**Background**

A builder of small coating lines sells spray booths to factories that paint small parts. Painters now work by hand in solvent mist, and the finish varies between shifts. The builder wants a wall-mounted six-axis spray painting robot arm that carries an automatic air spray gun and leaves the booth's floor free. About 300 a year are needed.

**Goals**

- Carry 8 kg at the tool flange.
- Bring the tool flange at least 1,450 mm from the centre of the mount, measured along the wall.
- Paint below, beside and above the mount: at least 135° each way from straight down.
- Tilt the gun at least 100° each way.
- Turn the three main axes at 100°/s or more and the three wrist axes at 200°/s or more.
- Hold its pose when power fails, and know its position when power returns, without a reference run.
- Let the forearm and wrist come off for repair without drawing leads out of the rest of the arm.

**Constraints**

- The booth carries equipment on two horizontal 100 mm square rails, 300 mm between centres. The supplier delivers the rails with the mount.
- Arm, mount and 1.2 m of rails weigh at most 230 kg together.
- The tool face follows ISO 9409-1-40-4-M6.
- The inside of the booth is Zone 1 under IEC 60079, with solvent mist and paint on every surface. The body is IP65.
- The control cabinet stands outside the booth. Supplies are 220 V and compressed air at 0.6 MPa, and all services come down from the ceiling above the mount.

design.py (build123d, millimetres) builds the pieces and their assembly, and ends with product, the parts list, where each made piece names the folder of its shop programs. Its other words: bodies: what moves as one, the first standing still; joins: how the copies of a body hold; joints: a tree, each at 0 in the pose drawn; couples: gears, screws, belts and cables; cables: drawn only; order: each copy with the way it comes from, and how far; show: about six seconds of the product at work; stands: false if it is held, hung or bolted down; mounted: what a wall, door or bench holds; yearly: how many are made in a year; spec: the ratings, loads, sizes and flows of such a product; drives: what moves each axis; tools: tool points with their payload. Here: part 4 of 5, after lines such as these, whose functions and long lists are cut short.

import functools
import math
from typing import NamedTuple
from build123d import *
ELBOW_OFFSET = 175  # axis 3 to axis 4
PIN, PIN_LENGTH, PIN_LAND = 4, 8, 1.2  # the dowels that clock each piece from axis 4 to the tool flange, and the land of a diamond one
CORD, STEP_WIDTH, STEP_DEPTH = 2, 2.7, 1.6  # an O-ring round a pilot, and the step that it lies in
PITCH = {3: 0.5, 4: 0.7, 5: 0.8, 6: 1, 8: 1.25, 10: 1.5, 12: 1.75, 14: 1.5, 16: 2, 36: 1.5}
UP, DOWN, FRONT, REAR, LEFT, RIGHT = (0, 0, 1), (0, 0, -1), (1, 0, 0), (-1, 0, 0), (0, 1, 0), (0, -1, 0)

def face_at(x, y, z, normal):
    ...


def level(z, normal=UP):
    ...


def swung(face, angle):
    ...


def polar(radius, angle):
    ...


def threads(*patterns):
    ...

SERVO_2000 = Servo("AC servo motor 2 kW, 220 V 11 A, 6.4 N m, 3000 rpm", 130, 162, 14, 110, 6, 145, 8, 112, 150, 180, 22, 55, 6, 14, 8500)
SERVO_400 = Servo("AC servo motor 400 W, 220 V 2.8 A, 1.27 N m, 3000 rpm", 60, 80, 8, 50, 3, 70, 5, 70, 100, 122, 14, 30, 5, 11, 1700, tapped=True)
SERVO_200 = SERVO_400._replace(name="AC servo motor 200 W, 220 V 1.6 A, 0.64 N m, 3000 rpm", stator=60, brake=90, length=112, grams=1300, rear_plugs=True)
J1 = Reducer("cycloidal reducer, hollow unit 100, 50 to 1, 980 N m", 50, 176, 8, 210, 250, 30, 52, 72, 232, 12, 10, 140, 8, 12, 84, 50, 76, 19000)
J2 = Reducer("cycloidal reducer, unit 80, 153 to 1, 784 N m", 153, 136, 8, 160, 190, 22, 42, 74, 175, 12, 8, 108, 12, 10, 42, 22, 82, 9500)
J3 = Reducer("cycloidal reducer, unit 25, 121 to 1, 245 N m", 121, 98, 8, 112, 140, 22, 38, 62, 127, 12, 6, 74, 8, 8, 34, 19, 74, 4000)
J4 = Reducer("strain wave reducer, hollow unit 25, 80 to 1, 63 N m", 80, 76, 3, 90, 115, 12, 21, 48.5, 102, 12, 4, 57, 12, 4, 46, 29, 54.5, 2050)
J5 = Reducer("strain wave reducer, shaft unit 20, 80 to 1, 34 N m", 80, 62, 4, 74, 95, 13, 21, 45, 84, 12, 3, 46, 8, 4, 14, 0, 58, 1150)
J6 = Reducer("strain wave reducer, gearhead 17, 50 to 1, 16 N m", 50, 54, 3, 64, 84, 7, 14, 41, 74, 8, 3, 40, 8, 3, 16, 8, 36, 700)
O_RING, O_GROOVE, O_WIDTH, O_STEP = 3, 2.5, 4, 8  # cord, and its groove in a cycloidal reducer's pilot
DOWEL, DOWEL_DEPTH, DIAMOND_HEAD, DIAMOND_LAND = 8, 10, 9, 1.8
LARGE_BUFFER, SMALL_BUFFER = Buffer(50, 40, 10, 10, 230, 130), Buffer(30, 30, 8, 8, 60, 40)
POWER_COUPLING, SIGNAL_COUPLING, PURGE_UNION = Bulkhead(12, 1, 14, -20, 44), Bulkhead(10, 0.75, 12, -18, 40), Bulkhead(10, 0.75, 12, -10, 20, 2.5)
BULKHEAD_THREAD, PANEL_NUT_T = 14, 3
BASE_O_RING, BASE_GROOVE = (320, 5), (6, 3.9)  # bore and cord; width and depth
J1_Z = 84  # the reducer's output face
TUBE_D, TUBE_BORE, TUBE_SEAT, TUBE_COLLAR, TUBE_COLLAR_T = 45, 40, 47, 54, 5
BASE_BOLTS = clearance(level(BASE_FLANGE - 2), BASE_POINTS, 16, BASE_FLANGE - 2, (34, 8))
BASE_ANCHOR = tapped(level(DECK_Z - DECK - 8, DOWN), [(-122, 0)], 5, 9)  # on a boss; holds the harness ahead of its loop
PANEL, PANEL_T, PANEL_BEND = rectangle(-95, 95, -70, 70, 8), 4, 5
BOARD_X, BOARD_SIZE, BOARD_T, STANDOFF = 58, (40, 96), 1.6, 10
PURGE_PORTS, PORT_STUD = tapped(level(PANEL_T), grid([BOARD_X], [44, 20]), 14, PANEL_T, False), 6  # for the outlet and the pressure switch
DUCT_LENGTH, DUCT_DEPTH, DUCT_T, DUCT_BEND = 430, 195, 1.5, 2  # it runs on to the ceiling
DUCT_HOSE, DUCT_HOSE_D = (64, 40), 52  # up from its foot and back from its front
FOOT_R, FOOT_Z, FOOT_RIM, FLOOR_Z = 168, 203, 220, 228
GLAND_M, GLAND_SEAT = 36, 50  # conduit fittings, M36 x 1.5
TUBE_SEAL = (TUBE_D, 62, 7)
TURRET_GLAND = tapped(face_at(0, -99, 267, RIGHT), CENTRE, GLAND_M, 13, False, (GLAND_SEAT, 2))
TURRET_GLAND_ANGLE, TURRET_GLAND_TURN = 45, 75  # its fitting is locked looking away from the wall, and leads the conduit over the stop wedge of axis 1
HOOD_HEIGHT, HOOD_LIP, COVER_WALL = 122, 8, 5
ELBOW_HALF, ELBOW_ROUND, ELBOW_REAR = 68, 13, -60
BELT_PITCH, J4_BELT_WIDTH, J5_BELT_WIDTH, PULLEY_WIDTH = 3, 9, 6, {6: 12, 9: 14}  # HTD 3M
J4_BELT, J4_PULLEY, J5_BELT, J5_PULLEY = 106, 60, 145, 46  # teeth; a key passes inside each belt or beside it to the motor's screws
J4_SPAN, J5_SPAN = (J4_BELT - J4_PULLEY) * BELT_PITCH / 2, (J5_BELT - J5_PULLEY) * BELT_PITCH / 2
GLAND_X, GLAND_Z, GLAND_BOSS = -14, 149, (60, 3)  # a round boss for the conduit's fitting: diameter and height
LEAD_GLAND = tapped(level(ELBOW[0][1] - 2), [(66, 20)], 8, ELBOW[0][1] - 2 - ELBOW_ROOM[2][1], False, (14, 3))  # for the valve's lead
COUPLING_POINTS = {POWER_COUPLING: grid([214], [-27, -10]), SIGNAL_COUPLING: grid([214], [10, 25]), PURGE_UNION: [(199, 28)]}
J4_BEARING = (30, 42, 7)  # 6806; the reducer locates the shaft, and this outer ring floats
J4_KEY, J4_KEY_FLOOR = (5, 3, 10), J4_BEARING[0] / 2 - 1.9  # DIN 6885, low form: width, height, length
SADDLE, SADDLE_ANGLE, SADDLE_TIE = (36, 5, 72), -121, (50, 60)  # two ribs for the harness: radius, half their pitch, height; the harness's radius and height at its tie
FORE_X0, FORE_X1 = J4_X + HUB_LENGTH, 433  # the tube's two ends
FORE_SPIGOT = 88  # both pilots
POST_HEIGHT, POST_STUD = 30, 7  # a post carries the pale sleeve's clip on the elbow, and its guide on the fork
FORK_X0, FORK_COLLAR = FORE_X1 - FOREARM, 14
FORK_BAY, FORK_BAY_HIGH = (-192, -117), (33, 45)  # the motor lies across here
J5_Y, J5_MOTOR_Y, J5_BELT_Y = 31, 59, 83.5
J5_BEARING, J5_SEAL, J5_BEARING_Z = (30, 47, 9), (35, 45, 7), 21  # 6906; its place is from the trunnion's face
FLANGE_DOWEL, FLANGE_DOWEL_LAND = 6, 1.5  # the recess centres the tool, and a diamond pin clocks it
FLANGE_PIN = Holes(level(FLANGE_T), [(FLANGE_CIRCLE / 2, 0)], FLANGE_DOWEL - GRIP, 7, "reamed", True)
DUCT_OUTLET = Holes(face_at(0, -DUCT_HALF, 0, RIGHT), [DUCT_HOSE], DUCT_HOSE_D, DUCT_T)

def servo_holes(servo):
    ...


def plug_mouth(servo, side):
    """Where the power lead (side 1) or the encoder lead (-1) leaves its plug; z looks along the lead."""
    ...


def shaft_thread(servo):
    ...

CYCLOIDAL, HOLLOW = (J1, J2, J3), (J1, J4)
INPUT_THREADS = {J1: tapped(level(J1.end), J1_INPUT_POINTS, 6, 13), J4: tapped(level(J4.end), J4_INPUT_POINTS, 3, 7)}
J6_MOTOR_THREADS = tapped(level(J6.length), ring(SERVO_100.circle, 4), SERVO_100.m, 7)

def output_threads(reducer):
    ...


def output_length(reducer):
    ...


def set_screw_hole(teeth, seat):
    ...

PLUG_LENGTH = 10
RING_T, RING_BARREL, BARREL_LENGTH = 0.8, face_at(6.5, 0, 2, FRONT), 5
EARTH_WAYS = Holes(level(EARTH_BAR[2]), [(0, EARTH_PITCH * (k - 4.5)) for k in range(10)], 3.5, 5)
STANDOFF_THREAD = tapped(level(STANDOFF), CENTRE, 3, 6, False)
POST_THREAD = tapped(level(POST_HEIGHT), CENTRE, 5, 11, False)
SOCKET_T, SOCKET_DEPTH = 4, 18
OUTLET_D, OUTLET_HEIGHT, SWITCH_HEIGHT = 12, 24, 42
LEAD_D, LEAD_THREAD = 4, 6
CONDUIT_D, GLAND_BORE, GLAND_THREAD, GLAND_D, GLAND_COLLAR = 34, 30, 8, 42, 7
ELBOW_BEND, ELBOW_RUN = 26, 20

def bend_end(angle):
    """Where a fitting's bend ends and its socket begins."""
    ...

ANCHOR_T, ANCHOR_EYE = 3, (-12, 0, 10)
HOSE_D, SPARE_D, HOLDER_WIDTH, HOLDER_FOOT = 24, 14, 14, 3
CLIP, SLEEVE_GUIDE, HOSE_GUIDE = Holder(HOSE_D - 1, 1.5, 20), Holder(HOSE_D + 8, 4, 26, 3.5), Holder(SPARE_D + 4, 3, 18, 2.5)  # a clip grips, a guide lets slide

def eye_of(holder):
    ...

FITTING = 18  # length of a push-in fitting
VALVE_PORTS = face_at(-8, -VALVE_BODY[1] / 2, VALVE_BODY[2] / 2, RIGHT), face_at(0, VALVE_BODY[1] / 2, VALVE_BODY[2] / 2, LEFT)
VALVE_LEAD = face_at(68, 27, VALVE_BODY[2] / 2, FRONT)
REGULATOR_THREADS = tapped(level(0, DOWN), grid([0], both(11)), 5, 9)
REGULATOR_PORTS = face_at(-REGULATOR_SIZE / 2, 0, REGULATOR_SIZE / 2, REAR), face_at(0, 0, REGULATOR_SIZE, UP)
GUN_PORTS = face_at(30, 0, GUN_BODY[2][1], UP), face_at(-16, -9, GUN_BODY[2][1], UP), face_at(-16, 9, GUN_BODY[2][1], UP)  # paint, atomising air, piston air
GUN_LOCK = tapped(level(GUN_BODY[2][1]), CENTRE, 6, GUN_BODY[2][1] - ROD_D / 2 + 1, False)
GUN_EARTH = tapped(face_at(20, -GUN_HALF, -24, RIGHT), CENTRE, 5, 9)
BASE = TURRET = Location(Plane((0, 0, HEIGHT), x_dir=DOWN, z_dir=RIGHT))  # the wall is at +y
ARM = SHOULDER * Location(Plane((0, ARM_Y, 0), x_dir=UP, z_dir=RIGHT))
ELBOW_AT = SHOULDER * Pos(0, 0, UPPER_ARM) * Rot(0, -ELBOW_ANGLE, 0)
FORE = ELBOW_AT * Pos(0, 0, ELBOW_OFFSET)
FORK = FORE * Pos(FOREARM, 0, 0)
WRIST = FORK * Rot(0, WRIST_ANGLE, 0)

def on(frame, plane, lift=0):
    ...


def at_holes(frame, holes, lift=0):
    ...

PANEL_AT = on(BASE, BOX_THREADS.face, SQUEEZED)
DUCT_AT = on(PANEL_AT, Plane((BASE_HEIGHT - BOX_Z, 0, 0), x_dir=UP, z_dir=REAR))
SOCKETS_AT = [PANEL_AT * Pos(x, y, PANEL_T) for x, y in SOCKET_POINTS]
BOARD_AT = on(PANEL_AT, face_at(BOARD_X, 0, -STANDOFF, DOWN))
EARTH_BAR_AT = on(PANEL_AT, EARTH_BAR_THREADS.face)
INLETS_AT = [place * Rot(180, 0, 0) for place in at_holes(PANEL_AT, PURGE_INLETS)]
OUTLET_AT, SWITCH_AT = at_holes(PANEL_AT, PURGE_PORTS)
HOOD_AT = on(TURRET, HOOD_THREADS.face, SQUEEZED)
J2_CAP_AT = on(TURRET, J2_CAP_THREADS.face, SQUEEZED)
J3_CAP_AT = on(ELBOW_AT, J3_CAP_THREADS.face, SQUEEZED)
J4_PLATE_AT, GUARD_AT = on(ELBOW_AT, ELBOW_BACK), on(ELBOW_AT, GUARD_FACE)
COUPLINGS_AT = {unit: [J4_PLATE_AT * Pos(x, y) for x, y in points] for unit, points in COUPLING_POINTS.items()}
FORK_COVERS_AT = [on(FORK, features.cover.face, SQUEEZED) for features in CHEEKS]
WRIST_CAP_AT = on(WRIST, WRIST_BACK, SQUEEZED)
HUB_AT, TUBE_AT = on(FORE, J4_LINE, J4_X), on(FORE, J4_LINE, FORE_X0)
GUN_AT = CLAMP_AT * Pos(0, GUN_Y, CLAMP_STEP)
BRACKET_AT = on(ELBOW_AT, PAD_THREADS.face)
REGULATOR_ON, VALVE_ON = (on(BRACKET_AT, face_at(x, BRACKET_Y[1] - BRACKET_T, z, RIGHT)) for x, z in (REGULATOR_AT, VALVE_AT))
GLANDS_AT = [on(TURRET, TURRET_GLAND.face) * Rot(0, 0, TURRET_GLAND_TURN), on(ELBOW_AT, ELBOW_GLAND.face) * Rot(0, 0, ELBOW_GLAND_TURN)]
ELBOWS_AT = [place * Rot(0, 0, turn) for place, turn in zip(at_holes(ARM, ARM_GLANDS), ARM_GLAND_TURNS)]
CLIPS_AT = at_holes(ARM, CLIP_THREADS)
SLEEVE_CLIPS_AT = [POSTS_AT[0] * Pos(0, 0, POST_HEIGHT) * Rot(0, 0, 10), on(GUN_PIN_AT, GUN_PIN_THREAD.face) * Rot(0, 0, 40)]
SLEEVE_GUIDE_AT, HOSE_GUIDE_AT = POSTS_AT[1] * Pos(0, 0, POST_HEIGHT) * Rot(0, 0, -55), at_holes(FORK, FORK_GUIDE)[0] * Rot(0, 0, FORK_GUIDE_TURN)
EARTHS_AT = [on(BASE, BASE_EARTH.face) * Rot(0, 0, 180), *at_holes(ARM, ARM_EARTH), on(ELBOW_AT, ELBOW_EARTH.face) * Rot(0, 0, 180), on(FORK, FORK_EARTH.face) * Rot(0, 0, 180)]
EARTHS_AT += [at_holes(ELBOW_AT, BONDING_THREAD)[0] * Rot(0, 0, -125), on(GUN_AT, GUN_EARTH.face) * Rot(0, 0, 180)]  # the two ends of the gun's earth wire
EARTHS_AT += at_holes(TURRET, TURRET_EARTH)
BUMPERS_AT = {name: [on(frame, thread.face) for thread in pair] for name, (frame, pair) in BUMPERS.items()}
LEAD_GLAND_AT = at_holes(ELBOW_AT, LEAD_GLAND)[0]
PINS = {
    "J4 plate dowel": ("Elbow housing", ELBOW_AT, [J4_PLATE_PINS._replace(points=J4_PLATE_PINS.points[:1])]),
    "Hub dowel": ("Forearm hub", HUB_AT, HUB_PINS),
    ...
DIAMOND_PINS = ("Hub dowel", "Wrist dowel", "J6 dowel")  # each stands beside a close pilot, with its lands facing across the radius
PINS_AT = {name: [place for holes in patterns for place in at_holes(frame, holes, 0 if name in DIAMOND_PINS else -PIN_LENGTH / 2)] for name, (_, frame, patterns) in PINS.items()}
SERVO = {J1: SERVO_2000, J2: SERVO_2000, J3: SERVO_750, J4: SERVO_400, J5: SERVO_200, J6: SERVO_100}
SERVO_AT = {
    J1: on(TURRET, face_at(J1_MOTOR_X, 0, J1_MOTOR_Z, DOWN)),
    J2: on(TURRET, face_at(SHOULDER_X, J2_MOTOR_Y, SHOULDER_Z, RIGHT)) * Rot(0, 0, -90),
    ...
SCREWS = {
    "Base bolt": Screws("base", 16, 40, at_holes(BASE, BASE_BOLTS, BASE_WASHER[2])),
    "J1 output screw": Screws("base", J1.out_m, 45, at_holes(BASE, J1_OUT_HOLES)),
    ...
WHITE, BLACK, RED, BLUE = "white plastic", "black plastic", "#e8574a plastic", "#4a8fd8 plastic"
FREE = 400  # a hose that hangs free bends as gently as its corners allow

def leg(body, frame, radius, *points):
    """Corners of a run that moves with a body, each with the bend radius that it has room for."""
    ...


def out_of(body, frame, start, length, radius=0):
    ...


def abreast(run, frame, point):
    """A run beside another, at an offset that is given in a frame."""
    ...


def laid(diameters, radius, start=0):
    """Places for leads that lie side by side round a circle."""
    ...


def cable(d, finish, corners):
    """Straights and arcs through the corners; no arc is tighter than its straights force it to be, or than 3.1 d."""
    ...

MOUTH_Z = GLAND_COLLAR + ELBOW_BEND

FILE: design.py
MOUTHS_AT = [on(place, face_at(ELBOW_BEND + ELBOW_RUN, 0, MOUTH_Z, FRONT)) for place in [*ELBOWS_AT, GLANDS_AT[1]]]
TURRET_MOUTH_AT = on(GLANDS_AT[0], bend_end(TURRET_GLAND_ANGLE), ELBOW_RUN)
TURRET_KNEE = GLAND_COLLAR + ELBOW_BEND * math.tan(math.radians(TURRET_GLAND_ANGLE / 2))
SHOULDER_LOOP = out_of("turret", TURRET_MOUTH_AT, -9, 85, FREE) + leg("turret", TURRET, FREE, (55, -365, 230))
SHOULDER_LOOP += leg("upper arm", ARM, FREE, (-210, -15, 165)) + out_of("upper arm", MOUTHS_AT[0], -9, 70, FREE)[::-1]
ELBOW_LOOP = out_of("upper arm", MOUTHS_AT[1], -9, 38, FREE) + leg("upper arm", ARM, FREE, (643, 168, 55))
ELBOW_LOOP += leg("elbow", ELBOW_AT, FREE, (-111, -134, 50)) + out_of("elbow", MOUTHS_AT[2], -9, 35, FREE)[::-1]

# The harness: round the base's cable room, up the tube of axis 1, through conduits and upper arm, and down the liner of axis 4.
# Its leads bear 360 degrees of twist a metre. Free for it are 0.8 m at axis 1, 0.55 m at axis 4 and 0.45 m at axis 5.
POWER_D, ENCODER_D, EARTH_D, PURGE_D = {J1: 10, J2: 10, J3: 7, J4: 6, J5: 6, J6: 6}, 5, 3.5, 4
POWER, ENCODER, PURGE, VALVE, EARTH = "power", "encoder", "purge", "valve", "earth"
TO_J6 = {(J6, POWER): POWER_D[J6], (J6, ENCODER): ENCODER_D, (J6, PURGE): PURGE_D}
THROUGH_LINER = {(J5, POWER): POWER_D[J5], (J5, ENCODER): ENCODER_D} | TO_J6
ROUND_J3 = THROUGH_LINER | {(J4, POWER): POWER_D[J4], (J4, ENCODER): ENCODER_D, (J3, ENCODER): ENCODER_D, EARTH: EARTH_D, VALVE: LEAD_D}
RUN_Z, LOOP_Z, LOOP_R, RUN_Y, ARM_RUN = 35, 24, 100, -6, -41
IN_CONDUIT = {(J3, POWER): (0, 0)} | laid(ROUND_J3, 8.5)
IN_TUBE = {(J1, POWER): (-11, 6.5), (J2, POWER): (11, 6.5), (J1, ENCODER): (-3, 14), (J2, ENCODER): (3, 14), (J2, PURGE): (0, 8.5), (J1, EARTH): (14, -3)}
IN_TUBE |= {lead: (x, RUN_Y + y) for lead, (x, y) in IN_CONDUIT.items()}
IN_LINER, IN_TRUNNION = laid(THROUGH_LINER, 5, 130), laid(TO_J6, 3.4)

BASE_LOOP = leg("base", BASE, 42, (0, 0, J1_Z), (0, 0, LOOP_Z)) + leg("base", BASE, LOOP_R / 2, (0, -LOOP_R, LOOP_Z), (LOOP_R, -LOOP_R, LOOP_Z))
BASE_LOOP += leg("base", BASE, LOOP_R, (LOOP_R, LOOP_R, LOOP_Z)) + leg("base", BASE, 45, (-85, LOOP_R, RUN_Z), (-85, 0, RUN_Z))
# It ends in a service loop round the box, which lets the connector plate come 200 mm off with all its leads on
SERVICE_X, SERVICE_R, SERVICE_TOP = (-190, -200), 46, 150
BASE_LOOP += leg("base", BASE, SERVICE_R, (SERVICE_X[0], 0, RUN_Z), (SERVICE_X[0], SERVICE_R, RUN_Z + SERVICE_R))
BASE_LOOP += leg("base", BASE, SERVICE_R, *[(SERVICE_X[1], y, z) for y, z in ((SERVICE_R, SERVICE_TOP), (-SERVICE_R, SERVICE_TOP), (-SERVICE_R, 50))])
TO_ARM = leg("turret", TURRET, 28, (0, RUN_Y, FLOOR_Z), (0, RUN_Y, TURRET_GLAND.face.origin.Z)) + leg("turret", GLANDS_AT[0], ELBOW_BEND, (0, 0, TURRET_KNEE))
TO_ARM += SHOULDER_LOOP[:-1] + leg("upper arm", ELBOWS_AT[0], ELBOW_BEND, (0, 0, MOUTH_Z), (0, 0, ARM_RUN))
TO_ELBOW = TO_ARM + leg("upper arm", ELBOWS_AT[1], ELBOW_BEND, (0, 0, ARM_RUN), (0, 0, MOUTH_Z)) + ELBOW_LOOP[1:-1] + leg("elbow", GLANDS_AT[1], ELBOW_BEND, (0, 0, MOUTH_Z), (0, 0, -27))
ROUND_ELBOW = TO_ELBOW + leg("elbow", ELBOW_AT, 26, (54, -44, GLAND_Z), (52, -44, 214))  # tied to the shaft's guard; the slack beyond reaches out of the window
BAY_X, COVER_Y = FORK_BAY[0] + 9.7, -84  # between the motor of axis 5 and the wall; under the fork's cover
J5_LOOP = leg("forearm", FORK, 22, (FORK_X0, 0, 24), (-180, 0, 24), (-180, -62, 24), (-148, -62, 24), (-122, COVER_Y, 24))
J5_LOOP += leg("forearm", FORK, 31, (31, COVER_Y, 31), (31, COVER_Y, -31)) + leg("forearm", FORK, 21, (-66, COVER_Y, -31), (-66, COVER_Y, 12), (0, COVER_Y, 0), (0, -J5_Y, 0))


def about_elbow(*points, radius=FREE):
    return leg("elbow", ELBOW_AT, radius, *points)


def from_socket(socket, x, y, straight=22):
    return out_of("base", socket * Pos(x, y, 0) * Rot(180, 0, 0), SOCKET_DEPTH, straight)


def from_earth_bar(way):
    return out_of("base", at_holes(EARTH_BAR_AT, EARTH_WAYS)[way], -3, 24)


def to_ring(body, number, straight=14):
    return out_of(body, on(EARTHS_AT[number - 1], RING_BARREL), BARREL_LENGTH, straight)[::-1]


def in_harness(lead, trunk=None):
    """From the base's box to the turret, and on along a trunk."""
    onward = abreast(trunk, TURRET, (*IN_CONDUIT[lead], 0))[1:] if trunk else []
    return abreast(BASE_LOOP, BASE, (*IN_TUBE[lead], 0))[:0:-1] + onward


def to_shoulder(lead, y):
    return in_harness(lead) + leg("turret", TURRET, 0, (*IN_TUBE[lead], 272), (112, y, 272), (135, y, 372))


def across_plate(lead, unit, number):
    """The two lengths of a lead for the wrist: to the motor plate of axis 4, and from there to the forearm's tip."""
    place, (z, y), (u, v) = COUPLINGS_AT[unit][number], COUPLING_POINTS[unit][number], IN_LINER[lead]
    before = in_harness(lead, ROUND_ELBOW) + about_elbow((50, max(y, 40), 214), radius=0) + out_of("elbow", place, unit.back, -24)[::-1]
    return before, out_of("elbow", place, unit.front, 64 - unit.front) + about_elbow((ELBOW_REAR - 64, u, ELBOW_OFFSET + v), radius=0) + leg("forearm", FORE, 0, (FORE_X1 - 70, u, v))


def round_axis_5(lead, z):
    return abreast(J5_LOOP, FORK, (0, *IN_TRUNNION[lead]))[:-1] + leg("wrist", WRIST, 0, (3, -23.5, z))


def servo_leads(axis, kind):
    """From a socket to a servo's plug, in two lengths for the wrist."""
    lead, side = (axis, kind), 1 if kind == POWER else -1
    row, column = divmod(list(SERVO).index(axis), 2)
    start, mouth = from_socket(SOCKETS_AT[side < 0], 7 - 14 * column, 26 - 12 * row, 34 if side > 0 else 20), on(SERVO_AT[axis], plug_mouth(SERVO[axis], side))
    plug = lambda body, straight: out_of(body, mouth, 0, straight)[::-1]
    if axis is J1:
        lengths = [in_harness(lead) + leg("turret", TURRET, 0, (*IN_TUBE[lead], 246)) + plug("turret", 30)]
    elif axis is J2:
        lengths = [to_shoulder(lead, 10 * side) + plug("turret", 47 if side > 0 else 105)]
    elif axis is J3:
        lengths = [in_harness(lead, TO_ELBOW) + plug("elbow", 62 if side > 0 else 92)]
    elif axis is J4:
        lengths = [in_harness(lead, ROUND_ELBOW) + about_elbow((56, 44 + 3 * side, 218), (-24, 44 + 3 * side, 143), radius=0) + plug("elbow", 39 if side > 0 else 53)]
    else:
        before, after = across_plate(lead, POWER_COUPLING if side > 0 else SIGNAL_COUPLING, int(axis is J6))
        if axis is J5:
            lengths = [before, after + leg("forearm", FORK, 0, (FORK_X0, 0, -6 * side), (BAY_X, 0, -6 * side)) + plug("forearm", -J5_SPAN - BAY_X)]
        else:
            lengths = [before, after + round_axis_5(lead, -3.5 * side) + plug("wrist", 23.5)]
    lengths[0] = start + lengths[0]
    return [cable(POWER_D[axis], "orange rubber", length) if side > 0 else cable(ENCODER_D, "green rubber", length) for length in lengths]


HEADER_Y, HEADER_HEIGHT = 44, 7  # on the backup board
BACKUP_LEAD = out_of("base", BOARD_AT * Pos(0, HEADER_Y, 0), BOARD_T + HEADER_HEIGHT, 22) + from_socket(SOCKETS_AT[1], 7, -14)[::-1]
COIL_LEAD = from_socket(SOCKETS_AT[1], -7, -14) + in_harness(VALVE, TO_ELBOW) + about_elbow((10, -36, 208), radius=0)
COIL_LEAD += out_of("elbow", LEAD_GLAND_AT, -26, 50) + about_elbow((82, 26, 290), radius=0) + out_of("elbow", on(VALVE_ON, VALVE_LEAD), 0, 55)[::-1]
EARTH_RUN = in_harness(EARTH, TO_ELBOW)
EARTH_PARTS = len(in_harness(EARTH, TO_ARM))  # it is looped through the upper arm's ring
EARTH_LEADS = [
    from_socket(SOCKETS_AT[0], 0, -20) + from_earth_bar(0)[::-1],
    from_earth_bar(4) + leg("base", BASE, 0, (-230, -62, 26), (-166, -62, 26), (-166, -62, 116)) + to_ring("base", 1, 22),
    from_earth_bar(9) + in_harness((J1, EARTH)) + leg("turret", TURRET, 0, (*IN_TUBE[J1, EARTH], 256), (62, -16, 256)) + to_ring("turret", 7, 22),
    from_earth_bar(7) + EARTH_RUN[:EARTH_PARTS] + leg("upper arm", ARM, 0, (55, 22, 43)) + to_ring("upper arm", 2),
    to_ring("upper arm", 2)[::-1] + leg("upper arm", ARM, 0, (60, 18, 46)) + EARTH_RUN[EARTH_PARTS:] + about_elbow((45, -48, 92), radius=0) + to_ring("elbow", 3, 20),
    out_of("forearm", on(SERVO_AT[J5], plug_mouth(SERVO[J5], 1)), 0, 16) + leg("forearm", FORK, 0, (-162, -76, -22)) + to_ring("forearm", 4),
]
TO_PURGE_UNION, FROM_PURGE_UNION = across_plate((J6, PURGE), PURGE_UNION, 0)
PURGE_TUBES = [  # they end open, at the far ends of the shoulder and the wrist
    out_of("base", INLETS_AT[0], PURGE_UNION.front, 22) + to_shoulder((J2, PURGE), 20) + leg("turret", TURRET, 0, (166, 20, 390), (166, 130, 390)),
    out_of("base", INLETS_AT[1], PURGE_UNION.front, 22) + TO_PURGE_UNION,
    FROM_PURGE_UNION + round_axis_5((J6, PURGE), 0) + leg("wrist", WRIST, 0, (-42, -21, 20)),
]


def up_the_duct(place, height):
    """To the purge unit, which stands outside the booth."""
    return out_of("base", place, height, DUCT_LENGTH - PANEL_T - height)


# paint and air: a black sleeve from the duct to the elbow, a pale one from there to the gun; inside them the tubes are left out
# The black one slides in its grommet, and the 200 mm more that axis 1 draws at the end of its range hang above the duct
CLIP_EYES = [place * eye_of(CLIP) for place in CLIPS_AT]
SUPPLY = leg("base", DUCT_AT, 0, *[(x, 0, DUCT_HOSE[1]) for x in (DUCT_LENGTH, DUCT_HOSE[0])]) + leg("base", at_holes(DUCT_AT, DUCT_OUTLET)[0], FREE, (0, 0, 40))
SUPPLY += leg("base", BASE, FREE, (15, -285, 150)) + leg("turret", TURRET, FREE, (200, -355, 125), (295, -325, 470))

SUPPLY += leg("upper arm", ARM, FREE, (85, 16, 150)) + leg("upper arm", CLIP_EYES[0], FREE, (-50, 0, 0), (-5, 0, 0), (45, 0, 0)) + leg("upper arm", CLIP_EYES[1], FREE, (-45, 0, 0), (5, 0, 0), (40, 0, 0))
SUPPLY += leg("upper arm", ARM, FREE, (535, 18, 154)) + leg("elbow", ELBOW_AT, FREE, (-14, -262, 75))
SPLIT = leg("elbow", ELBOW_AT, FREE, (-34, -178, 168))
# The pale one is held fast on top of the elbow and at the gun, and slides in a guide on the fork. From the elbow to the guide it is free to wind
# half a turn round the forearm each way; a loop that hangs under the gun gives the 100 mm that this draws, and the slack for axes 5 and 6.
# With this gun the controller keeps axis 6 within 180 degrees each way. The sleeve's spiral wrap is drawn smooth
SLEEVE_EYES = [SLEEVE_CLIPS_AT[0] * eye_of(CLIP), SLEEVE_GUIDE_AT * eye_of(SLEEVE_GUIDE), SLEEVE_CLIPS_AT[1] * eye_of(CLIP)]
OVER_ELBOW = leg("elbow", SLEEVE_EYES[0], FREE, (-50, 0, 0), (-5, 0, 0), (90, 0, 0), (125, 0, 0))
BUNDLE = SPLIT + leg("elbow", ELBOW_AT, FREE, (-48, -112, 282)) + OVER_ELBOW + leg("forearm", FORE, FREE, (335, 18, 76))
BUNDLE += leg("forearm", SLEEVE_EYES[1], FREE, (-70, 0, 0), (0, 0, 0), (115, 0, 0)) + leg("wrist", WRIST, FREE, (-15, -205, 5))
BUNDLE += leg("tool", GUN_AT, FREE, (-5, -200, 205)) + leg("tool", SLEEVE_EYES[2], FREE, (255, 0, 0), (-30, 0, 0))
# The trigger air tube is tied along the black sleeve, and its spare length lies on that sleeve in a coil
TRIGGER_D, TRIGGER_APART = 6, 17
COIL_AT, COIL_R, COIL_TURNS, COIL_PITCH = ELBOW_AT * Pos(-43, -254, 172) * Rot(0, -96, 0) * Rot(16, 3, 0), 83, 5, 6.5
COIL = leg("elbow", COIL_AT, COIL_R, *[(*polar(COIL_R * math.sqrt(2), 135 - 90 * k), COIL_PITCH * (k / 4 - COIL_TURNS / 2)) for k in range(4 * COIL_TURNS + 1)])
SPARE_APART, SPARE_EYE = (0, 14, 16), HOSE_GUIDE_AT * eye_of(HOSE_GUIDE)
SPARE = SPLIT + leg("elbow", ELBOW_AT, FREE, (-8, -105, 225), (-45, -55, 298)) + abreast(OVER_ELBOW, SLEEVE_EYES[0], SPARE_APART) + leg("forearm", FORE, FREE, (345, 4, 110))
SPARE += leg("forearm", SPARE_EYE, FREE, (-75, 0, 0), (5, 0, 0), (30, 0, 0)) + leg("forearm", FORK, FREE, (-30, -54, 108), (78, -54, 152))
HOSE_PLUG_AT = Location(Plane(SPARE[-1][1], z_dir=SPARE[-1][1] - SPARE[-2][1]))


def into(body, frame, port, straight):
    return out_of(body, on(frame, port), FITTING - 5, straight, FREE)[::-1]


def about_gun(*points):
    return leg("tool", GUN_AT, FREE, *points)


def nearest(hose, place):
    return min(hose["through"], key=lambda point: (Vector(point[1]) - place.position).length)


def in_sleeve(behind):
    """A tube enters the pale sleeve behind its clip on the elbow, where axis 4 doesn't move it."""
    return leg("elbow", SLEEVE_EYES[0], FREE, (-behind, 0, 0))


def out_of_sleeve(y, z, straight):
    """A tube that leaves the pale sleeve's end, beside its middle."""
    return leg("tool", SLEEVE_EYES[2], FREE, (-25, y, z), (-30 - straight, y, z))


def tie(place, hose, other=None, finish=WHITE):
    """A cable tie round a hose, or round two that run together, at the point of its run that lies nearest to a place."""
    body, at, along = nearest(hose, place)
    if not other:
        return tie_about(body, Location(Plane(at, z_dir=along)), hose["d"])
    apart = Vector(nearest(other, Pos(at))[1]) - Vector(at)
    apart -= Vector(along) * apart.dot(Vector(along))
    length = apart.length + (hose["d"] + other["d"]) / 2
    return tie_about(body, Location(Plane(at, x_dir=apart, z_dir=along)) * Pos((length - hose["d"]) / 2, 0), length, hose["d"], finish)


def tie_about(body, frame, length, width=0, finish=WHITE):
    """Round a circle, or an oval that lies along the frame's x."""
    x, y = length / 2 + 1, (width or length) / 2 + 1
    return cable(2.5, finish, leg(body, frame, FREE, (x, 0, 0), (x, y, 0), (-x, y, 0), (-x, -y, 0), (x, -y, 0), (x, 0, 0)))


def coil_tie(angle, under=0, skew=0):
    """Round the coil's turns, and round the sleeve where that crosses under them."""
    return tie_about("elbow", COIL_AT * Rot(0, 0, angle) * Pos(COIL_R, 0, -under / 2) * Rot(0, 0, skew) * Rot(0, 90, 0) * Rot(90, 0, 0), COIL_TURNS * COIL_PITCH + 8 + under, 1.4 * under or 14)


CONDUITS = [cable(CONDUIT_D, BLACK, loop) for loop in (SHOULDER_LOOP, ELBOW_LOOP)]
BLACK_SLEEVE, SLEEVE, SPARE_HOSE = cable(HOSE_D, "black rubber", SUPPLY + SPLIT), cable(HOSE_D, "#f0dde0 plastic", BUNDLE), cable(SPARE_D, "black rubber", SPARE)
TRIGGER_RUN = abreast(SUPPLY, BASE, (0, 0, TRIGGER_APART)) + COIL + about_elbow((-105, -95, 250), (-122, 0, 274)) + into("elbow", VALVE_ON, VALVE_PORTS[0], 20)
TRIGGER_TUBE = cable(TRIGGER_D, WHITE, TRIGGER_RUN)
HOSES = [
    BLACK_SLEEVE,
    SLEEVE,
    # trigger air to the valve, atomising air to the regulator, and both on into the sleeve
    TRIGGER_TUBE,
    cable(8, RED, SPLIT + about_elbow((-105, -100, 240), (-140, -30, 310)) + into("elbow", REGULATOR_ON, REGULATOR_PORTS[0], 45)),
    cable(8, WHITE, into("elbow", REGULATOR_ON, REGULATOR_PORTS[1], 34)[::-1] + about_elbow((-15, -45, 385), (50, -30, 425)) + in_sleeve(28)),
    cable(TRIGGER_D, BLUE, into("elbow", VALVE_ON, VALVE_PORTS[1], 25)[::-1] + about_elbow((60, 30, 440), (70, -20, 400)) + in_sleeve(19)),
    # paint, atomising air and trigger air, out of the sleeve to the gun
    cable(8, RED, out_of_sleeve(-4, 5, 30) + about_gun((-135, -50, -15), (-180, -60, 85), (-70, -60, 145)) + into("tool", GUN_AT, GUN_PORTS[0], 55)),
    cable(8, WHITE, out_of_sleeve(-4, -5, 30) + about_gun((-105, -20, 10), (-75, -9, 80)) + into("tool", GUN_AT, GUN_PORTS[1], 50)),
    cable(TRIGGER_D, BLUE, out_of_sleeve(5, 0, 25) + about_gun((-115, -45, 20), (-55, -10, 95)) + into("tool", GUN_AT, GUN_PORTS[2], 55)),
    SPARE_HOSE,
]
TIES = [tie(ARM * Pos(-10, 0, 115), CONDUITS[0]), tie(GUN_AT * Pos(-185, -200, 70), SLEEVE), coil_tie(170, HOSE_D, -25), coil_tie(80, HOSE_D, 20), coil_tie(-40)]
TIES += [tie(place, BLACK_SLEEVE, TRIGGER_TUBE) for place in (BASE * Pos(-60, -270, 160), ARM * Pos(-240, 190, 200))]
TIES += [tie(place, BLACK_SLEEVE, TRIGGER_TUBE, BLACK) for place in (ARM * Pos(-60, -40, 195), CLIP_EYES[0] * Pos(30, 0), CLIP_EYES[1] * Pos(-30, 0), ARM * Pos(570, 15, 155))]
TIES += [tie(SLEEVE_EYES[0] * Pos(x, 0), SLEEVE, SPARE_HOSE, finish) for x, finish in ((-30, BLACK), (90, WHITE))]
TIES += [tie_about("base", on(BASE, face_at(BASE_ANCHOR.points[0][0] + ANCHOR_EYE[0], 0, RUN_Z, FRONT)), TUBE_BORE)]  # the harness is tied to an anchor at each end of its free length
TIES += [tie_about("turret", on(TURRET, level(FLOOR_Z + ANCHOR_EYE[2])), TUBE_BORE)]
GUARD_TIE = [(-28, 0), (-28, -35), (SADDLE_TIE[0] + 14, -10), (SADDLE_TIE[0] + 14, 10), (-28, 35), (-28, 0)]  # round the shaft's guard and the harness
TIES += [cable(2.5, WHITE, leg("elbow", on(GUARD_AT, swung(level(SADDLE_TIE[1]), SADDLE_ANGLE)), FREE, *GUARD_TIE))]
EARTH_LEADS += [to_ring("elbow", 5, 10)[::-1] + about_elbow((44, -44, 262), radius=0) + in_sleeve(24), out_of_sleeve(0, -9, 20) + about_gun((-30, -24, -42)) + to_ring("tool", 6, 20)]  # it runs in the sleeve
CABLES = [lead for kind in (POWER, ENCODER) for axis in SERVO for lead in servo_leads(axis, kind)]
CABLES += [cable(4, "grey rubber", BACKUP_LEAD), cable(LEAD_D, "black rubber", COIL_LEAD), *(cable(EARTH_D, "green-yellow plastic", lead) for lead in EARTH_LEADS)]
CABLES += [cable(PURGE_D, BLUE, tube) for tube in PURGE_TUBES + [up_the_duct(place * Rot(180, 0, 0), -PURGE_UNION.back) for place in INLETS_AT]]
CABLES += [cable(OUTLET_D, BLUE, up_the_duct(OUTLET_AT, OUTLET_HEIGHT - 12)), cable(5, "blue rubber", up_the_duct(SWITCH_AT, SWITCH_HEIGHT)), *CONDUITS, *HOSES, *TIES]


# ================================================================ pieces, bodies and order of assembly
# The foundry delivers the links (turret, upper arm, elbow housing, fork, wrist body) heat treated to T6, before they are machined
ORANGE, CAST, BAR, STAINLESS = "#f28a12 paint", "aluminium A356", "aluminium 6061-T6", "stainless steel 304"
AXES = dict(zip(("J1", "J2", "J3", "J4", "J5", "J6"), (J1, J2, J3, J4, J5, J6)))
MADE = {
    (STAINLESS, "brushed stainless steel"): ["Wall beam", "Mount plate", "Connector plate", "Cable duct", "Duct side", "Rod flange", "Gun rod", "Gun pin"],
    ("steel DC01", "black paint"): ["Valve bracket"],
    ("cast iron", ORANGE): ["Base"],
    (CAST, ORANGE): ["Turret", "Turret hood", "Shoulder cover", "Upper arm", "Elbow housing", "Elbow side cover", "Elbow rear cover", "Wrist fork", "Fork cover", "Wrist body"],
    (BAR, ORANGE): ["Forearm hub", "Forearm tube"],
    ("aluminium 5052-H32", ORANGE): ["Shoulder hub cap", "Elbow hub cap", "Wrist cap"],
    (BAR, "aluminium"): ["J4 motor plate", "J5 motor plate", "Bearing carrier", "Cross clamp", "Cable liner"],
    ("alloy steel 42CrMo4", "steel"): ["Centre gear", "Pinion"],
    ("steel C45", "blackened steel"): ["Cable tube", "J4 drive shaft", "Trunnion", "Shoulder washer ring", "Elbow washer ring"],
    ("steel C45", ORANGE): ["J1 stop wedge", "J2 stop wedge", "J3 stop wedge"],
    ("steel C45", "nickel"): ["Tool flange"],
    ("rubber FKM", "black rubber"): ["Box gasket", "Hood gasket", "Shoulder gasket", "Shoulder hub gasket", "Elbow hub gasket", "Elbow side gasket", "Elbow rear gasket", "Fork gasket", "Wrist gasket"],
    ("PA6-GF30", "black plastic"): ["J4 shaft guard"],
    ("FR4", "green plastic"): ["Backup board"],
}
COUNTS = {"Wall beam": 2, "Base washer": 4, "Standoff": 4, "J1 grease plug": 2, "Arm dowel": 2, "Arm grease plug": 2, "Drain plug": 2, "J1 bumper": 2, "Arm bumper": 2, "Elbow bumper": 2}
COUNTS |= {"Conduit elbow": 2, "Hose clip": 2, "Sleeve clip": 2, "Clip post": 2, "Fork gasket": 2, "Fork cover": 2, "Earth ring": 7, "Tie anchor": 2, "Valve nut": 2}
COUNTS |= {"Forearm O-ring": 2, "Tube bush": 2, "Wrist connector": 2, "Encoder connector": 2, "Purge union": 3, "Large panel nut": 2, "Small panel nut": 5}
COUNTS |= {name: len(group.places) for name, group in SCREWS.items()} | {name: len(spots) for name, spots in PINS_AT.items()}


def copies(*names):
    """All copies of the pieces named."""
    return [copy for name in names for copy in ([name] if name[0] == "@" or name[-2] == "-" else [f"{name}-{k + 1}" for k in range(COUNTS.get(name, 1))])]


def bought(name, material, finish, grams, *tapped_holes, stud=None):
    listed = threads(*tapped_holes)
    if stud:
        listed.append({"male": True, "d": stud[0], "pitch": PITCH[stud[0]], "from": [0, 0, 0], "to": [0, 0, -stud[1]]})
    return {"bought": name, "material": material, "finish": finish, "grams": round(grams, 1), "threads": listed}


def drive_pieces(axis, reducer):
    servo = SERVO[reducer]
    name = f"{servo.name}, 24 V brake, 17-bit absolute encoder with Ex ib backup input, thermal protector, shaft seal"
    steel = lambda d, length: 0.0055 * (d**2 - reducer.bore**2) * length
    output, shaft = steel(reducer.output, output_length(reducer)), steel(reducer.shaft, reducer.end - output_length(reducer))
    return {
        f"{axis} reducer case": bought(reducer.name, "steel", "steel", reducer.grams - output - shaft, *[J6_MOTOR_THREADS] * (reducer is J6)),
        f"{axis} reducer output": bought(reducer.name, "steel", "steel", output, output_threads(reducer)),
        f"{axis} reducer input": bought(reducer.name, "steel", "steel", shaft, *[INPUT_THREADS.get(reducer)] * (reducer in HOLLOW)),
        f"{axis} motor stator": bought(name, "aluminium", "black paint", 0.58 * servo.grams, *[servo_holes(servo)] * servo.tapped),
        f"{axis} motor rotor": bought(name, "steel", "steel", 0.22 * servo.grams, *[shaft_thread(servo)] * (servo is SERVO_2000)),
        f"{axis} brake": bought(name, "steel", "dark grey paint", 0.15 * servo.grams),
        f"{axis} encoder": bought(name, "PA6-GF30", "black plastic", 0.05 * servo.grams),
    }


def pulley(teeth, width, shaft, kind, grams):
    return bought(f"timing pulley HTD 3M, {kind}, {teeth} teeth, {width} mm belt, bore {shaft} with keyway", "aluminium 6061", "aluminium", grams, set_screw_hole(teeth, shaft / 2))


def belt(teeth, width):
    return bought(f"timing belt round-tooth 3 mm, {width} wide, endless, {teeth * BELT_PITCH} long, {teeth} teeth", "rubber", "black rubber", teeth * width / 150) | {"flexible": True}


def bearing(number, size, grams):
    return bought("deep groove ball bearing {}-2RS, {} x {} x {}".format(number, *size), "bearing steel 100Cr6", "steel", grams)


def stop_buffer(buffer):
    name = f"stop buffer {buffer.d} x {buffer.height}, polyurethane on a steel foot, takes {buffer.joules} J, stud M{buffer.m} x {buffer.stud}"
    return bought(name, "TPU", "#d9842b rubber", buffer.grams, stud=(buffer.m, buffer.stud))


def fine_threaded(name, grams, unit, male=True):
    """A bulkhead unit or its nut."""
    thread = {"male": male, "d": unit.m, "pitch": unit.pitch, "from": [0, 0, 0], "to": [0, 0, BULKHEAD_THREAD if male else PANEL_NUT_T]}
    return bought(f"{name}, M{unit.m} x {unit.pitch:g}", "brass", "nickel", grams) | {"threads": [thread]}


def diamond_pin(d, head, shank, grams):
    return bought(f"locating pin, diamond, hardened, tapered head {d} x {head:g}, shank {d} x {shank:g} ground to m6", "tool steel O1", "steel", grams)


def o_ring(inside, cord):
    return {"bought": f"ORING {inside:g}x{cord}", "material": "rubber FKM"}


def lip_seal(size, grams):
    return bought("rotary shaft seal {} x {} x {}, type A, fkm".format(*size), "rubber FKM", "brown rubber", grams)


SWIVEL = bought("conduit fitting M36 x 1.5, 90 degree, swivels freely in use, for 34 mm corrugated conduit, sealed to 0.5 bar", "PA6", "black plastic", 55, stud=(GLAND_M, GLAND_THREAD))
GREASE_PLUG = bought("screw plug M10 with sealing collar, hexagon socket 5", "steel", "zinc steel", 9, stud=(10, PLUG_LENGTH))
SMALL_DIAMOND_PIN = diamond_pin(PIN, PIN_LENGTH / 2, PIN_LENGTH / 2, 0.6)
GUN = "automatic air spray gun, 1.0 mm nozzle, with fittings"
PIECES = {name: {"folder": name.lower().replace(" ", "_"), "material": material, "finish": finish} for (material, finish), names in MADE.items() for name in names}
PIECES |= {name: {"bought": f"{group.standard} M{group.m}x{group.length}", "finish": "stainless steel" if group.standard == "ISO7380" or name == "Bracket screw" else "blackened steel"} for name, group in SCREWS.items()}
PIECES |= {name: entry for axis, reducer in AXES.items() for name, entry in drive_pieces(axis, reducer).items()}
PIECES |= {f"{axis} O-ring": o_ring(AXES[axis].body - 2 * O_GROOVE, O_RING) for axis in ("J1", "J2", "J3")}
PIECES |= {f"{axis} motor O-ring": o_ring(SERVO[AXES[axis]].pilot, CORD) for axis in ("J1", "J2", "J3")}
PIECES |= {name: SMALL_DIAMOND_PIN if name in DIAMOND_PINS else {"bought": f"ISO2338 {PIN}x{PIN_LENGTH}"} for name in PINS}
# The faces of each reducer's output, of the wrist reducers' flanges, the trunnion and its carrier take liquid gasket, which is left out
PIECES |= {
    "Base O-ring": o_ring(*BASE_O_RING),
    "Forearm O-ring": o_ring(FORE_SPIGOT, CORD),
    "Base dowel": bought("locating pin, round, tapered head 12 x 16, shank 8 x 12 ground to p6", STAINLESS, "stainless steel", 18),
    "Diamond pin": bought("locating pin, diamond, tapered head 12 x 16, shank 8 x 12 ground to p6", STAINLESS, "stainless steel", 14),
    "J1 dowel": diamond_pin(DOWEL, DIAMOND_HEAD, DOWEL_DEPTH, 6),
    "Arm dowel": diamond_pin(DOWEL, DIAMOND_HEAD, DOWEL_DEPTH, 6),
    "J4 plate diamond pin": SMALL_DIAMOND_PIN,
    "Flange dowel": diamond_pin(FLANGE_DOWEL, FLANGE_PIN.depth, FLANGE_PIN.depth, 2.5),
    "Base washer": {"bought": "ISO7089 M16"},
    "Pinion washer": bought("shaft end washer 6.6 x 28 x 3", "steel", "blackened steel", 14),
    "J1 bumper": stop_buffer(LARGE_BUFFER),
    "Arm bumper": stop_buffer(LARGE_BUFFER),
    "Elbow bumper": stop_buffer(SMALL_BUFFER),
    "J1 grease plug": GREASE_PLUG,
    "Arm grease plug": GREASE_PLUG,
    "Drain plug": bought("headless screw plug M10 x 10 with thread sealant, hexagon socket 5", STAINLESS, "stainless steel", 5, stud=(10, PLUG_LENGTH)),
    "Power socket": bought("heavy-duty bulkhead connector size 10 B with lever, Ex e, modular, 250 V, 9 x 40 A, 12 x 10 A and earth, motors", "aluminium", "grey paint", 190),
    "Signal socket": bought("heavy-duty bulkhead connector size 10 B with lever, Ex e, 42 poles, 250 V 10 A, encoders, brakes and valve", "aluminium", "grey paint", 190),
    "Wrist connector": fine_threaded("screened push-pull panel connector with its keyed plug, 6 poles, 250 V 7 A", 28, POWER_COUPLING),
    "Encoder connector": fine_threaded("screened push-pull panel connector with its keyed plug, 6 poles, 30 V 2 A", 17, SIGNAL_COUPLING),
    "Purge union": fine_threaded("bulkhead push-in union with sealing ring, 4 mm tube, 10 bar", 12, PURGE_UNION),
    "Large panel nut": fine_threaded("panel nut, 14 across flats", 1.5, POWER_COUPLING, False),
    "Small panel nut": fine_threaded("panel nut, 12 across flats", 1.2, SIGNAL_COUPLING, False),
    "Purge outlet": bought("push-in pneumatic fitting M14 x 1.5, 12 mm tube, straight, 10 bar", "brass", "nickel", 30, stud=(PURGE_PORTS.d, PORT_STUD)),
    "Purge pressure switch": bought("pressure switch Ex ia, opens under 5 mbar, 8 V 5 mA, M14 x 1.5, with its lead", STAINLESS, "stainless steel", 70, stud=(PURGE_PORTS.d, PORT_STUD)),
    "Earth bar": bought("earth terminal bar, 10 ways of 4 mm2", "brass", "brass", 38),
    "Earth ring": bought("bare crimp ring terminal 2.5 mm2, M5", "copper", "tin", 1),
    "Lead gland": bought("brass cable gland M8 x 1.25, cable 3 to 5 mm, IP68", "brass", "nickel", 8, stud=(LEAD_GLAND.d, LEAD_THREAD)),
    "Tie anchor": bought("screw-on nylon cable tie anchor, M5", "PA6", "white plastic", 1.2),
    "Valve nut": {"bought": "ISO10511 M3"},
    "Standoff": bought("male-female hexagon standoff M3 x 10 + 4, 5.5 across flats", "brass", "brass", 2, STANDOFF_THREAD, stud=(3, PANEL_T)),
    "Grommet": bought("rubber grommet for a 52 mm hole, 1.5 mm panel", "rubber", "black rubber", 9),
    "Cable bush": bought("flanged nylon bush 19 x 22 x 35, rounded mouth", "PA6", "white plastic", 4),
    "Tube bush": bought("flanged nylon bush 36 x 40 x 15, rounded mouth", "PA6", "white plastic", 5),
    "Turret gland": bought("conduit fitting M36 x 1.5, 45 degree, locks in any direction, for 34 mm corrugated conduit, sealed to 0.5 bar", "PA6", "black plastic", 45, stud=(GLAND_M, GLAND_THREAD)),
    "Elbow gland": SWIVEL,
    "Conduit elbow": SWIVEL,
    "Hose clip": bought("nylon P-clip 23 mm, band 14 wide, M5", "PA6", "black plastic", 4),
    "Sleeve clip": bought("nylon P-clip 23 mm, band 14 wide, M5", "PA6", "white plastic", 4),
    "Sleeve guide": bought("hose guide ring, bore 32, rounded mouths, foot for M5", "acetal (POM)", "white plastic", 10),
    "Hose guide": bought("hose guide ring, bore 18, rounded mouths, foot for M5", "acetal (POM)", "black plastic", 6),
    "Hose plug": bought("barbed blanking plug for a 14 mm hose", "PA6", "black plastic", 3),
    "Clip post": bought("male-female hexagon standoff M5 x 30 + 7, 10 across flats", STAINLESS, "stainless steel", 20, POST_THREAD, stud=(5, POST_STUD)),
    "J1 lip seal": lip_seal(TUBE_SEAL, 27),
    "J5 lip seal": lip_seal(J5_SEAL, 8),
    "J4 bearing inner ring": bearing(6806, J4_BEARING, 10),
    "J4 bearing outer ring": bearing(6806, J4_BEARING, 16),
    "J5 bearing inner ring": bearing(6906, J5_BEARING, 20),
    "J5 bearing outer ring": bearing(6906, J5_BEARING, 28),
    "Circlip": bought("shaft circlip DIN 471 30 x 1.5, groove 28.6 x 1.6", "spring steel", "blackened spring steel", 3.2),
    "J4 shaft key": bought("parallel key DIN 6885, low form A, {} x {} x {}".format(*J4_KEY), "steel", "steel", 1),
    "J4 motor pulley": pulley(J4_PULLEY, J4_BELT_WIDTH, SERVO_400.shaft, "flanged", 90),
    "J4 shaft pulley": pulley(J4_PULLEY, J4_BELT_WIDTH, J4_BEARING[0], "plain", 65),
    "J5 motor pulley": pulley(J5_PULLEY, J5_BELT_WIDTH, SERVO_200.shaft, "flanged", 45),
    "J5 input pulley": pulley(J5_PULLEY, J5_BELT_WIDTH, J5.shaft, "plain", 40),
    "J4 belt": belt(J4_BELT, J4_BELT_WIDTH),
    "J5 belt": belt(J5_BELT, J5_BELT_WIDTH),
    "Air regulator": bought("air pressure regulator 0.05 to 0.7 MPa, with fittings", "aluminium", "aluminium", 190, REGULATOR_THREADS),
    "Trigger valve": bought("pneumatic solenoid valve 3/2, Ex mb coil 24 V DC 3 W, with fittings and silencer", "aluminium", "dark grey paint", 130),
    "Spray gun body": bought(GUN, STAINLESS, "stainless steel", 520, GUN_LOCK, GUN_EARTH),
    "Spray gun air cap": bought(GUN, "aluminium", "dark grey paint", 40),
}


def stator(axis):
    return [f"{axis} motor stator", f"{axis} brake", f"{axis} encoder"]


def servo_unit(axis):
    return [*stator(axis), f"{axis} motor rotor"]


def reducer_unit(axis):
    return [f"{axis} reducer {part}" for part in ("case", "output", "input")]


ON_J4_PLATE = ["Wrist connector", "Encoder connector", "Purge union-3"]
J4_PLATE_NUTS = ["Large panel nut", *copies("Small panel nut")[2:]]
BODIES = {
    "base": ["Base", "J1 reducer output"],
    "turret": ["Turret", "J1 lip seal", "J1 grease plug", "Hood gasket", "Turret hood", "Shoulder gasket", "Shoulder cover", "Turret gland", "Tie anchor-2", "Earth ring-7", "J1 bumper", "Arm bumper"]
    + ["J1 reducer case", "J1 O-ring", "J1 motor O-ring", *stator("J1"), "J2 reducer case", "J2 O-ring", "J2 motor O-ring", "Drain plug-1", *stator("J2")],
    "J1 gear": ["J1 reducer input", "Centre gear"],
    "J1 rotor": ["J1 motor rotor", "Pinion", "Pinion washer"],
    "J2 rotor": ["J2 motor rotor", "J2 reducer input"],
    "upper arm": ["Upper arm", "J2 reducer output", "J3 reducer output", "Arm dowel", "Arm grease plug", "J2 stop wedge", "J3 stop wedge", "Earth ring-2"]
    + ["Shoulder washer ring", "Elbow washer ring", "Shoulder hub gasket", "Elbow hub gasket", "Shoulder hub cap", "Elbow hub cap", "Conduit elbow", "Hose clip"],
    "elbow": ["Elbow housing", "Elbow side gasket", "Elbow side cover", "Elbow rear gasket", "Elbow rear cover", "Elbow gland", "J3 reducer case", "J3 O-ring", *stator("J3")]
    + ["J4 reducer case", *stator("J4"), "J4 motor plate", "J4 shaft guard", "J4 bearing outer ring", "J4 belt", "Lead gland", "Valve bracket", "Air regulator", "Trigger valve", "Valve nut"]
    + ["J3 motor O-ring", "Drain plug-2", "Elbow bumper", "J4 plate dowel", "J4 plate diamond pin", "Earth ring-3", "Earth ring-5", "Clip post-1", "Sleeve clip-1", *ON_J4_PLATE, *J4_PLATE_NUTS],
    "J3 rotor": ["J3 motor rotor", "J3 reducer input"],
    "J4 shaft": ["J4 reducer input", "J4 drive shaft", "J4 bearing inner ring", "J4 shaft key", "J4 shaft pulley"],
    "J4 rotor": ["J4 motor rotor", "J4 motor pulley"],
    "forearm": ["Forearm hub", "J4 reducer output", "Cable liner", "Forearm O-ring", "Forearm tube", "Wrist fork", "Fork gasket", "Fork cover", "J5 reducer case", *stator("J5")]
    + ["J5 motor plate", "J5 belt", "Bearing carrier", "J5 lip seal", "J5 bearing outer ring", "Hub dowel", "Fork dowel", "Earth ring-4", "Clip post-2", "Sleeve guide", "Hose guide", "Hose plug"],
    "J5 input": ["J5 reducer input", "J5 input pulley"],
    "J5 rotor": ["J5 motor rotor", "J5 motor pulley"],
    "wrist": ["Wrist body", "Wrist dowel", "J5 reducer output", "Trunnion", "Cable bush", "J5 bearing inner ring", "Circlip", "Wrist gasket", "Wrist cap", "J6 reducer case", *stator("J6")],
    "J6 rotor": ["J6 motor rotor", "J6 reducer input"],
    "tool": ["Tool flange", "J6 reducer output", "Flange dowel", "Rod flange", "Gun rod", "Cross clamp", "Gun pin", "Spray gun body", "Spray gun air cap"]
    + ["J6 dowel", "Sleeve clip-2", "Earth ring-6"],
}


def way(frame, direction=UP):
    return [round(v, 6) for v in (frame * Pos(direction)).position - frame.position]


def spot(frame, point=(0, 0, 0)):
    return [round(v, 3) for v in (frame * Pos(point)).position]


def first(*names):
    return {"put": copies(*names)}


def put(frame, direction, travel, *names):
    return {"put": copies(*names), "from": way(frame, direction), "travel": travel}


def drive_in(name, clear=1):
    """A step for each way that the screws of a set go in."""
    group, steps = SCREWS[name], {}
    for copy, place in zip(copies(name), group.places):
        steps.setdefault(tuple(round(v, 3) + 0.0 for v in way(place)), put(place, UP, group.length + clear))["put"].append(copy)
    return list(steps.values())


def from_side(name, spots, lift, frame):
    """Each copy comes in toward the frame's z, and then goes down to its place."""
    outward = lambda place: frame * Pos(*tuple((frame.inverse() * place).position)[:2])
    moves = lambda place: [[round(v * lift, 3) for v in way(place)], [round(v, 3) for v in outward(place).position - frame.position]]
    return [{"put": [copy], "path": moves(place)} for copy, place in zip(copies(name), spots)]


def drive_in_from_side(name, frame):
    return from_side(name, SCREWS[name].places, SCREWS[name].length + 5, frame)


def in_place(name, how):
    return {"put": copies(name), "in_place": how}


def steps(*entries):
    """Steps in order; a name alone is a set of screws."""
    return [step for entry in entries for step in (drive_in(entry) if isinstance(entry, str) else [entry])]


def group(name, *entries):
    return {"group": name, "steps": steps(*entries)}


def earthed(number, screw, travel):
    return put(EARTHS_AT[number - 1], UP, travel, f"Earth ring-{number}"), *drive_in(screw)


def buffers_in(name):
    return [put(place, UP, 12, copy) for copy, place in zip(copies(name), BUMPERS_AT[name])]


def slid_under(name, toward):
    """A hub cap or its gasket comes in under the conduit's mouth."""
    return {"put": copies(name), "path": [[round(5 * v, 3) for v in way(ARM)], [round(200 * v, 3) for v in way(ARM, toward)]]}


def lid(frame, gasket_name, name, travel):
    return put(frame, UP, travel, gasket_name), put(frame, UP, travel, name)


# "opened": an O-ring is stretched into its groove; "wound": an endless belt slides on from the side while its motor is slack
ORDER = steps(
    first("Base"),
    group("cable tube", first("Cable tube"), put(BASE, DOWN, 20, "Tube bush-1")),
    put(BASE, DOWN, 240, "@cable tube"),
    put(BASE, UP, 20, "J1 dowel"),
    put(BASE, UP, 10, "J1 stop wedge"),
    "J1 wedge screw",
    group("J1 reducer", first(*reducer_unit("J1")), in_place("J1 O-ring", "opened"), put(TURRET, UP, 10, "Centre gear"), "Centre gear screw"),
    group("turret", first("Turret"), put(TURRET, DOWN, 80, "J1 lip seal"), put(TURRET, DOWN, 80, "@J1 reducer"), "J1 case screw", put(TURRET, UP, 20, "J1 grease plug")),
    put(TURRET, UP, 150, "@turret"),
    "J1 output screw",
    *buffers_in("J1 bumper"),
    *buffers_in("Arm bumper"),
    put(TURRET, UP, 100, "Tube bush-2"),
    group("J1 motor", first(*servo_unit("J1")), put(TURRET, DOWN, 55, "Pinion"), put(TURRET, DOWN, 5, "Pinion washer"), "Pinion screw"),
    put(TURRET, UP, 90, "J1 motor O-ring"),
    put(TURRET, UP, 150, "@J1 motor"),
    "J1 motor screw",
    group("J2 reducer", first(*reducer_unit("J2")), in_place("J2 O-ring", "opened")),
    put(TURRET, RIGHT, 85, "@J2 reducer"),
    "J2 case screw",
    put(TURRET, LEFT, 100, "J2 motor O-ring"),
    put(TURRET, LEFT, 160, *servo_unit("J2")),
    "J2 motor screw",
    put(TURRET, FRONT, 15, "Drain plug-1"),
    put(TURRET, RIGHT, 15, "Turret gland"),
    group(
        "upper arm",
        first("Upper arm"),
        put(ARM, DOWN, 25, "Arm dowel", "J2 stop wedge", "J3 stop wedge"),
        "J2 wedge screw",
        "J3 wedge screw",
        put(ARM, UP, 65, "Shoulder washer ring", "Elbow washer ring"),
    ),
    put(ARM, UP, 70, "@upper arm"),
    "J2 output screw",
    group("J3 reducer", first(*reducer_unit("J3")), in_place("J3 O-ring", "opened")),
    # the bearing is pressed on against a mandrel, which bears on the shaft through the reducer's bore
    group("J4 reducer", first(*reducer_unit("J4")), put(FORE, REAR, 10, "J4 drive shaft"), "Drive shaft screw", put(FORE, REAR, 35, "J4 bearing inner ring", "J4 bearing outer ring")),
    group(
        "elbow",
        first("Elbow housing"),
        put(ELBOW_AT, RIGHT, 75, "@J3 reducer"),
        "J3 case screw",
        put(ELBOW_AT, LEFT, 130, "J3 motor O-ring"),
        put(ELBOW_AT, LEFT, 165, *servo_unit("J3")),
        "J3 motor screw",
        put(FORE, FRONT, 200, "@J4 reducer"),
        "J4 case screw",
        put(FORE, REAR, 170, "J4 shaft guard"),
        *drive_in("Guard screw", 140),
        put(FORE, REAR, 10, "J4 plate dowel", "J4 plate diamond pin"),
        put(ELBOW_AT, DOWN, 15, "Drain plug-2"),
        *buffers_in("Elbow bumper"),
        put(ELBOW_AT, RIGHT, 15, "Elbow gland"),
        put(ELBOW_AT, UP, 15, "Lead gland"),
    ),
    put(ELBOW_AT, LEFT, 50, "@elbow"),
    "J3 output screw",
    put(ARM, UP, 75, "Arm grease plug"),
    put(ARM, UP, 15, "Conduit elbow"),
    # the harness is drawn in through the open covers, lead by lead, and tied and earthed
    put(BASE, DOWN, 70, "Tie anchor-1"),
    "Base anchor screw",
    put(TURRET, UP, 200, "Tie anchor-2"),
    *drive_in("Turret anchor screw", 190),
    *earthed(1, "Base earth screw", 100),
    *earthed(7, "Turret earth screw", 200),
    *earthed(2, "Arm earth screw", 65),
    *earthed(3, "Elbow earth screw", 145),
    # the leads' slack reaches out of the elbow's window, where the motor is plugged and the sockets are put into its plate
    group("J4 motor", first("J4 motor plate"), put(FORE, FRONT, 35, *servo_unit("J4")), "J4 motor screw", put(FORE, FRONT, 50, *ON_J4_PLATE), put(FORE, REAR, 40, *J4_PLATE_NUTS)),
    put(FORE, REAR, 140, "@J4 motor"),
    "J4 plate screw",
    put(FORE, UP, 5, "J4 shaft key"),
    put(FORE, REAR, 35, "J4 motor pulley", "J4 shaft pulley"),
    "J4 shaft set screw",
    "J4 motor set screw",
    in_place("J4 belt", "wound"),
    group("hub", first("Forearm hub"), put(FORE, REAR, 45, "Cable liner"), put(FORE, REAR, 25, "Hub dowel-1"), put(FORE, FRONT, 10, "Hub dowel-2")),
    put(FORE, FRONT, 230, "@hub"),
    "J4 output screw",
    put(FORE, FRONT, 10, "Forearm O-ring-1"),
    group("J5 motor", first("J5 motor plate"), put(FORK, RIGHT, 35, *servo_unit("J5")), "J5 motor screw"),
    group("J6 drive", first(*reducer_unit("J6")), put(WRIST, REAR, 30, *servo_unit("J6")), "J6 motor screw"),
    group("carrier", first("Bearing carrier"), put(FORK, RIGHT, 25, "J5 lip seal")),
    group("flange", first("Tool flange"), put(WRIST, REAR, 10, "J6 dowel")),
    group(
        "forearm",
        first("Wrist fork"),
        put(FORK, REAR, 5, "Forearm O-ring-2"),
        put(FORK, REAR, 10, "Fork dowel"),
        put(FORK, REAR, 10, "Forearm tube"),
        *drive_in_from_side("Forearm tip screw", TUBE_AT),
        put(FORK, FRONT, 120, "Wrist body"),
        put(FORK, LEFT, 50, "Wrist dowel"),
        put(FORK, LEFT, 45, *reducer_unit("J5")),
        "J5 case screw",
        "J5 output screw",
        put(FORK, RIGHT, 50, "Trunnion"),
        "Trunnion screw",
        put(FORK, RIGHT, 40, "@carrier"),
        "Carrier screw",
        put(FORK, RIGHT, 30, "J5 bearing inner ring", "J5 bearing outer ring"),
        put(FORK, RIGHT, 15, "Circlip"),
        put(FORK, RIGHT, 45, "Cable bush"),
        # the wrist's leads are laid in before its motors
        *earthed(4, "Fork earth screw", 10),
        put(FORK, LEFT, 145, "@J5 motor"),
        "J5 plate screw",
        put(FORK, LEFT, 15, "J5 motor pulley", "J5 input pulley"),
        "J5 motor set screw",
        "J5 input set screw",
        in_place("J5 belt", "wound"),
        put(WRIST, FRONT, 145, "@J6 drive"),
        "J6 case screw",
        put(WRIST, FRONT, 10, "@flange"),
        "J6 output screw",
    ),
    put(FORE, FRONT, 10, "@forearm"),
    *drive_in_from_side("Forearm root screw", TUBE_AT),

    # the wrist's leads have come through the liner with the forearm; all is plugged, and the covers close
    group(
        "panel",
        first("Connector plate"),
        put(PANEL_AT, UP, 25, "Power socket", "Signal socket", "Purge union-1", "Purge union-2", "Purge outlet", "Purge pressure switch"),
        "Socket screw",
        put(PANEL_AT, DOWN, 25, "Small panel nut-1", "Small panel nut-2", "Earth bar", "Standoff"),
        "Earth bar screw",
        put(PANEL_AT, DOWN, 5, "Backup board"),
        "Board screw",
    ),
    *lid(PANEL_AT, "Box gasket", "@panel", 100),
    "Connector plate screw",
    *lid(HOOD_AT, "Hood gasket", "Turret hood", 110),
    *drive_in("Hood screw", HOOD_HEIGHT),
    *lid(J2_CAP_AT, "Shoulder gasket", "Shoulder cover", 90),
    "Shoulder cover screw",
    *[slid_under(name, REAR) for name in ("Shoulder hub gasket", "Shoulder hub cap")],
    *[slid_under(name, FRONT) for name in ("Elbow hub gasket", "Elbow hub cap")],
    "Hub cap screw",
    *lid(J3_CAP_AT, "Elbow side gasket", "Elbow side cover", 25),
    "Elbow side screw",
    *lid(J4_PLATE_AT, "Elbow rear gasket", "Elbow rear cover", 50),
    "Elbow rear screw",
    *lid(FORK_COVERS_AT[0], "Fork gasket-1", "Fork cover-1", 25),
    *lid(FORK_COVERS_AT[1], "Fork gasket-2", "Fork cover-2", 25),
    "Fork cover screw",
    *lid(WRIST_CAP_AT, "Wrist gasket", "Wrist cap", 10),
    "Wrist cap screw",
    # In the booth the arm hangs from two M12 hoist rings in the turret's foot and a sling round the shoulder, with the base's face upright.
    put(BASE, DOWN, 10, "Base O-ring"),
    group("mount", first("Mount plate"), put(BASE, DOWN, 20, "Wall beam"), put(BASE, UP, 25, "Base dowel", "Diamond pin")),
    put(BASE, DOWN, 30, "@mount"),
    *from_side("Base washer", at_holes(BASE, BASE_BOLTS), 20, BASE),
    *drive_in_from_side("Base bolt", BASE),
    group("duct", first("Cable duct"), put(DUCT_AT, LEFT, 10, "Duct side"), put(BASE, RIGHT, 10, "Grommet")),
    put(PANEL_AT, UP, 50, "@duct"),
    "Duct screw",
    # paint equipment
    put(ARM, UP, 10, "Hose clip"),
    "Hose clip screw",
    *earthed(5, "Bonding screw", 10),
    put(FORE, UP, 10, "Clip post"),
    put(FORE, UP, 10, "Sleeve clip-1", "Sleeve guide", "Hose guide"),
    "Sleeve clip screw",
    "Guide screw",
    put(HOSE_PLUG_AT, UP, 15, "Hose plug"),
    put(BRACKET_AT, UP, 10, "Valve bracket"),
    "Bracket screw",
    put(BRACKET_AT, RIGHT, 10, "Air regulator"),
    "Regulator screw",
    put(BRACKET_AT, RIGHT, 10, "Trigger valve"),
    "Valve screw",
    put(BRACKET_AT, LEFT, 10, "Valve nut"),
    put(WRIST, FRONT, 10, "Flange dowel"),
    group("rod", first("Rod flange"), put(WRIST, FRONT, 25, "Gun rod")),
    put(WRIST, FRONT, 12, "@rod"),
    "Gun rod screw",
    put(WRIST, FRONT, 40, "Cross clamp"),
    put(WRIST, RIGHT, 35, "Gun pin"),
    "Clamp screw",
    put(WRIST, RIGHT, 40, "Spray gun body", "Spray gun air cap"),
    "Gun lock screw",
    put(WRIST, RIGHT, 10, "Sleeve clip-2"),
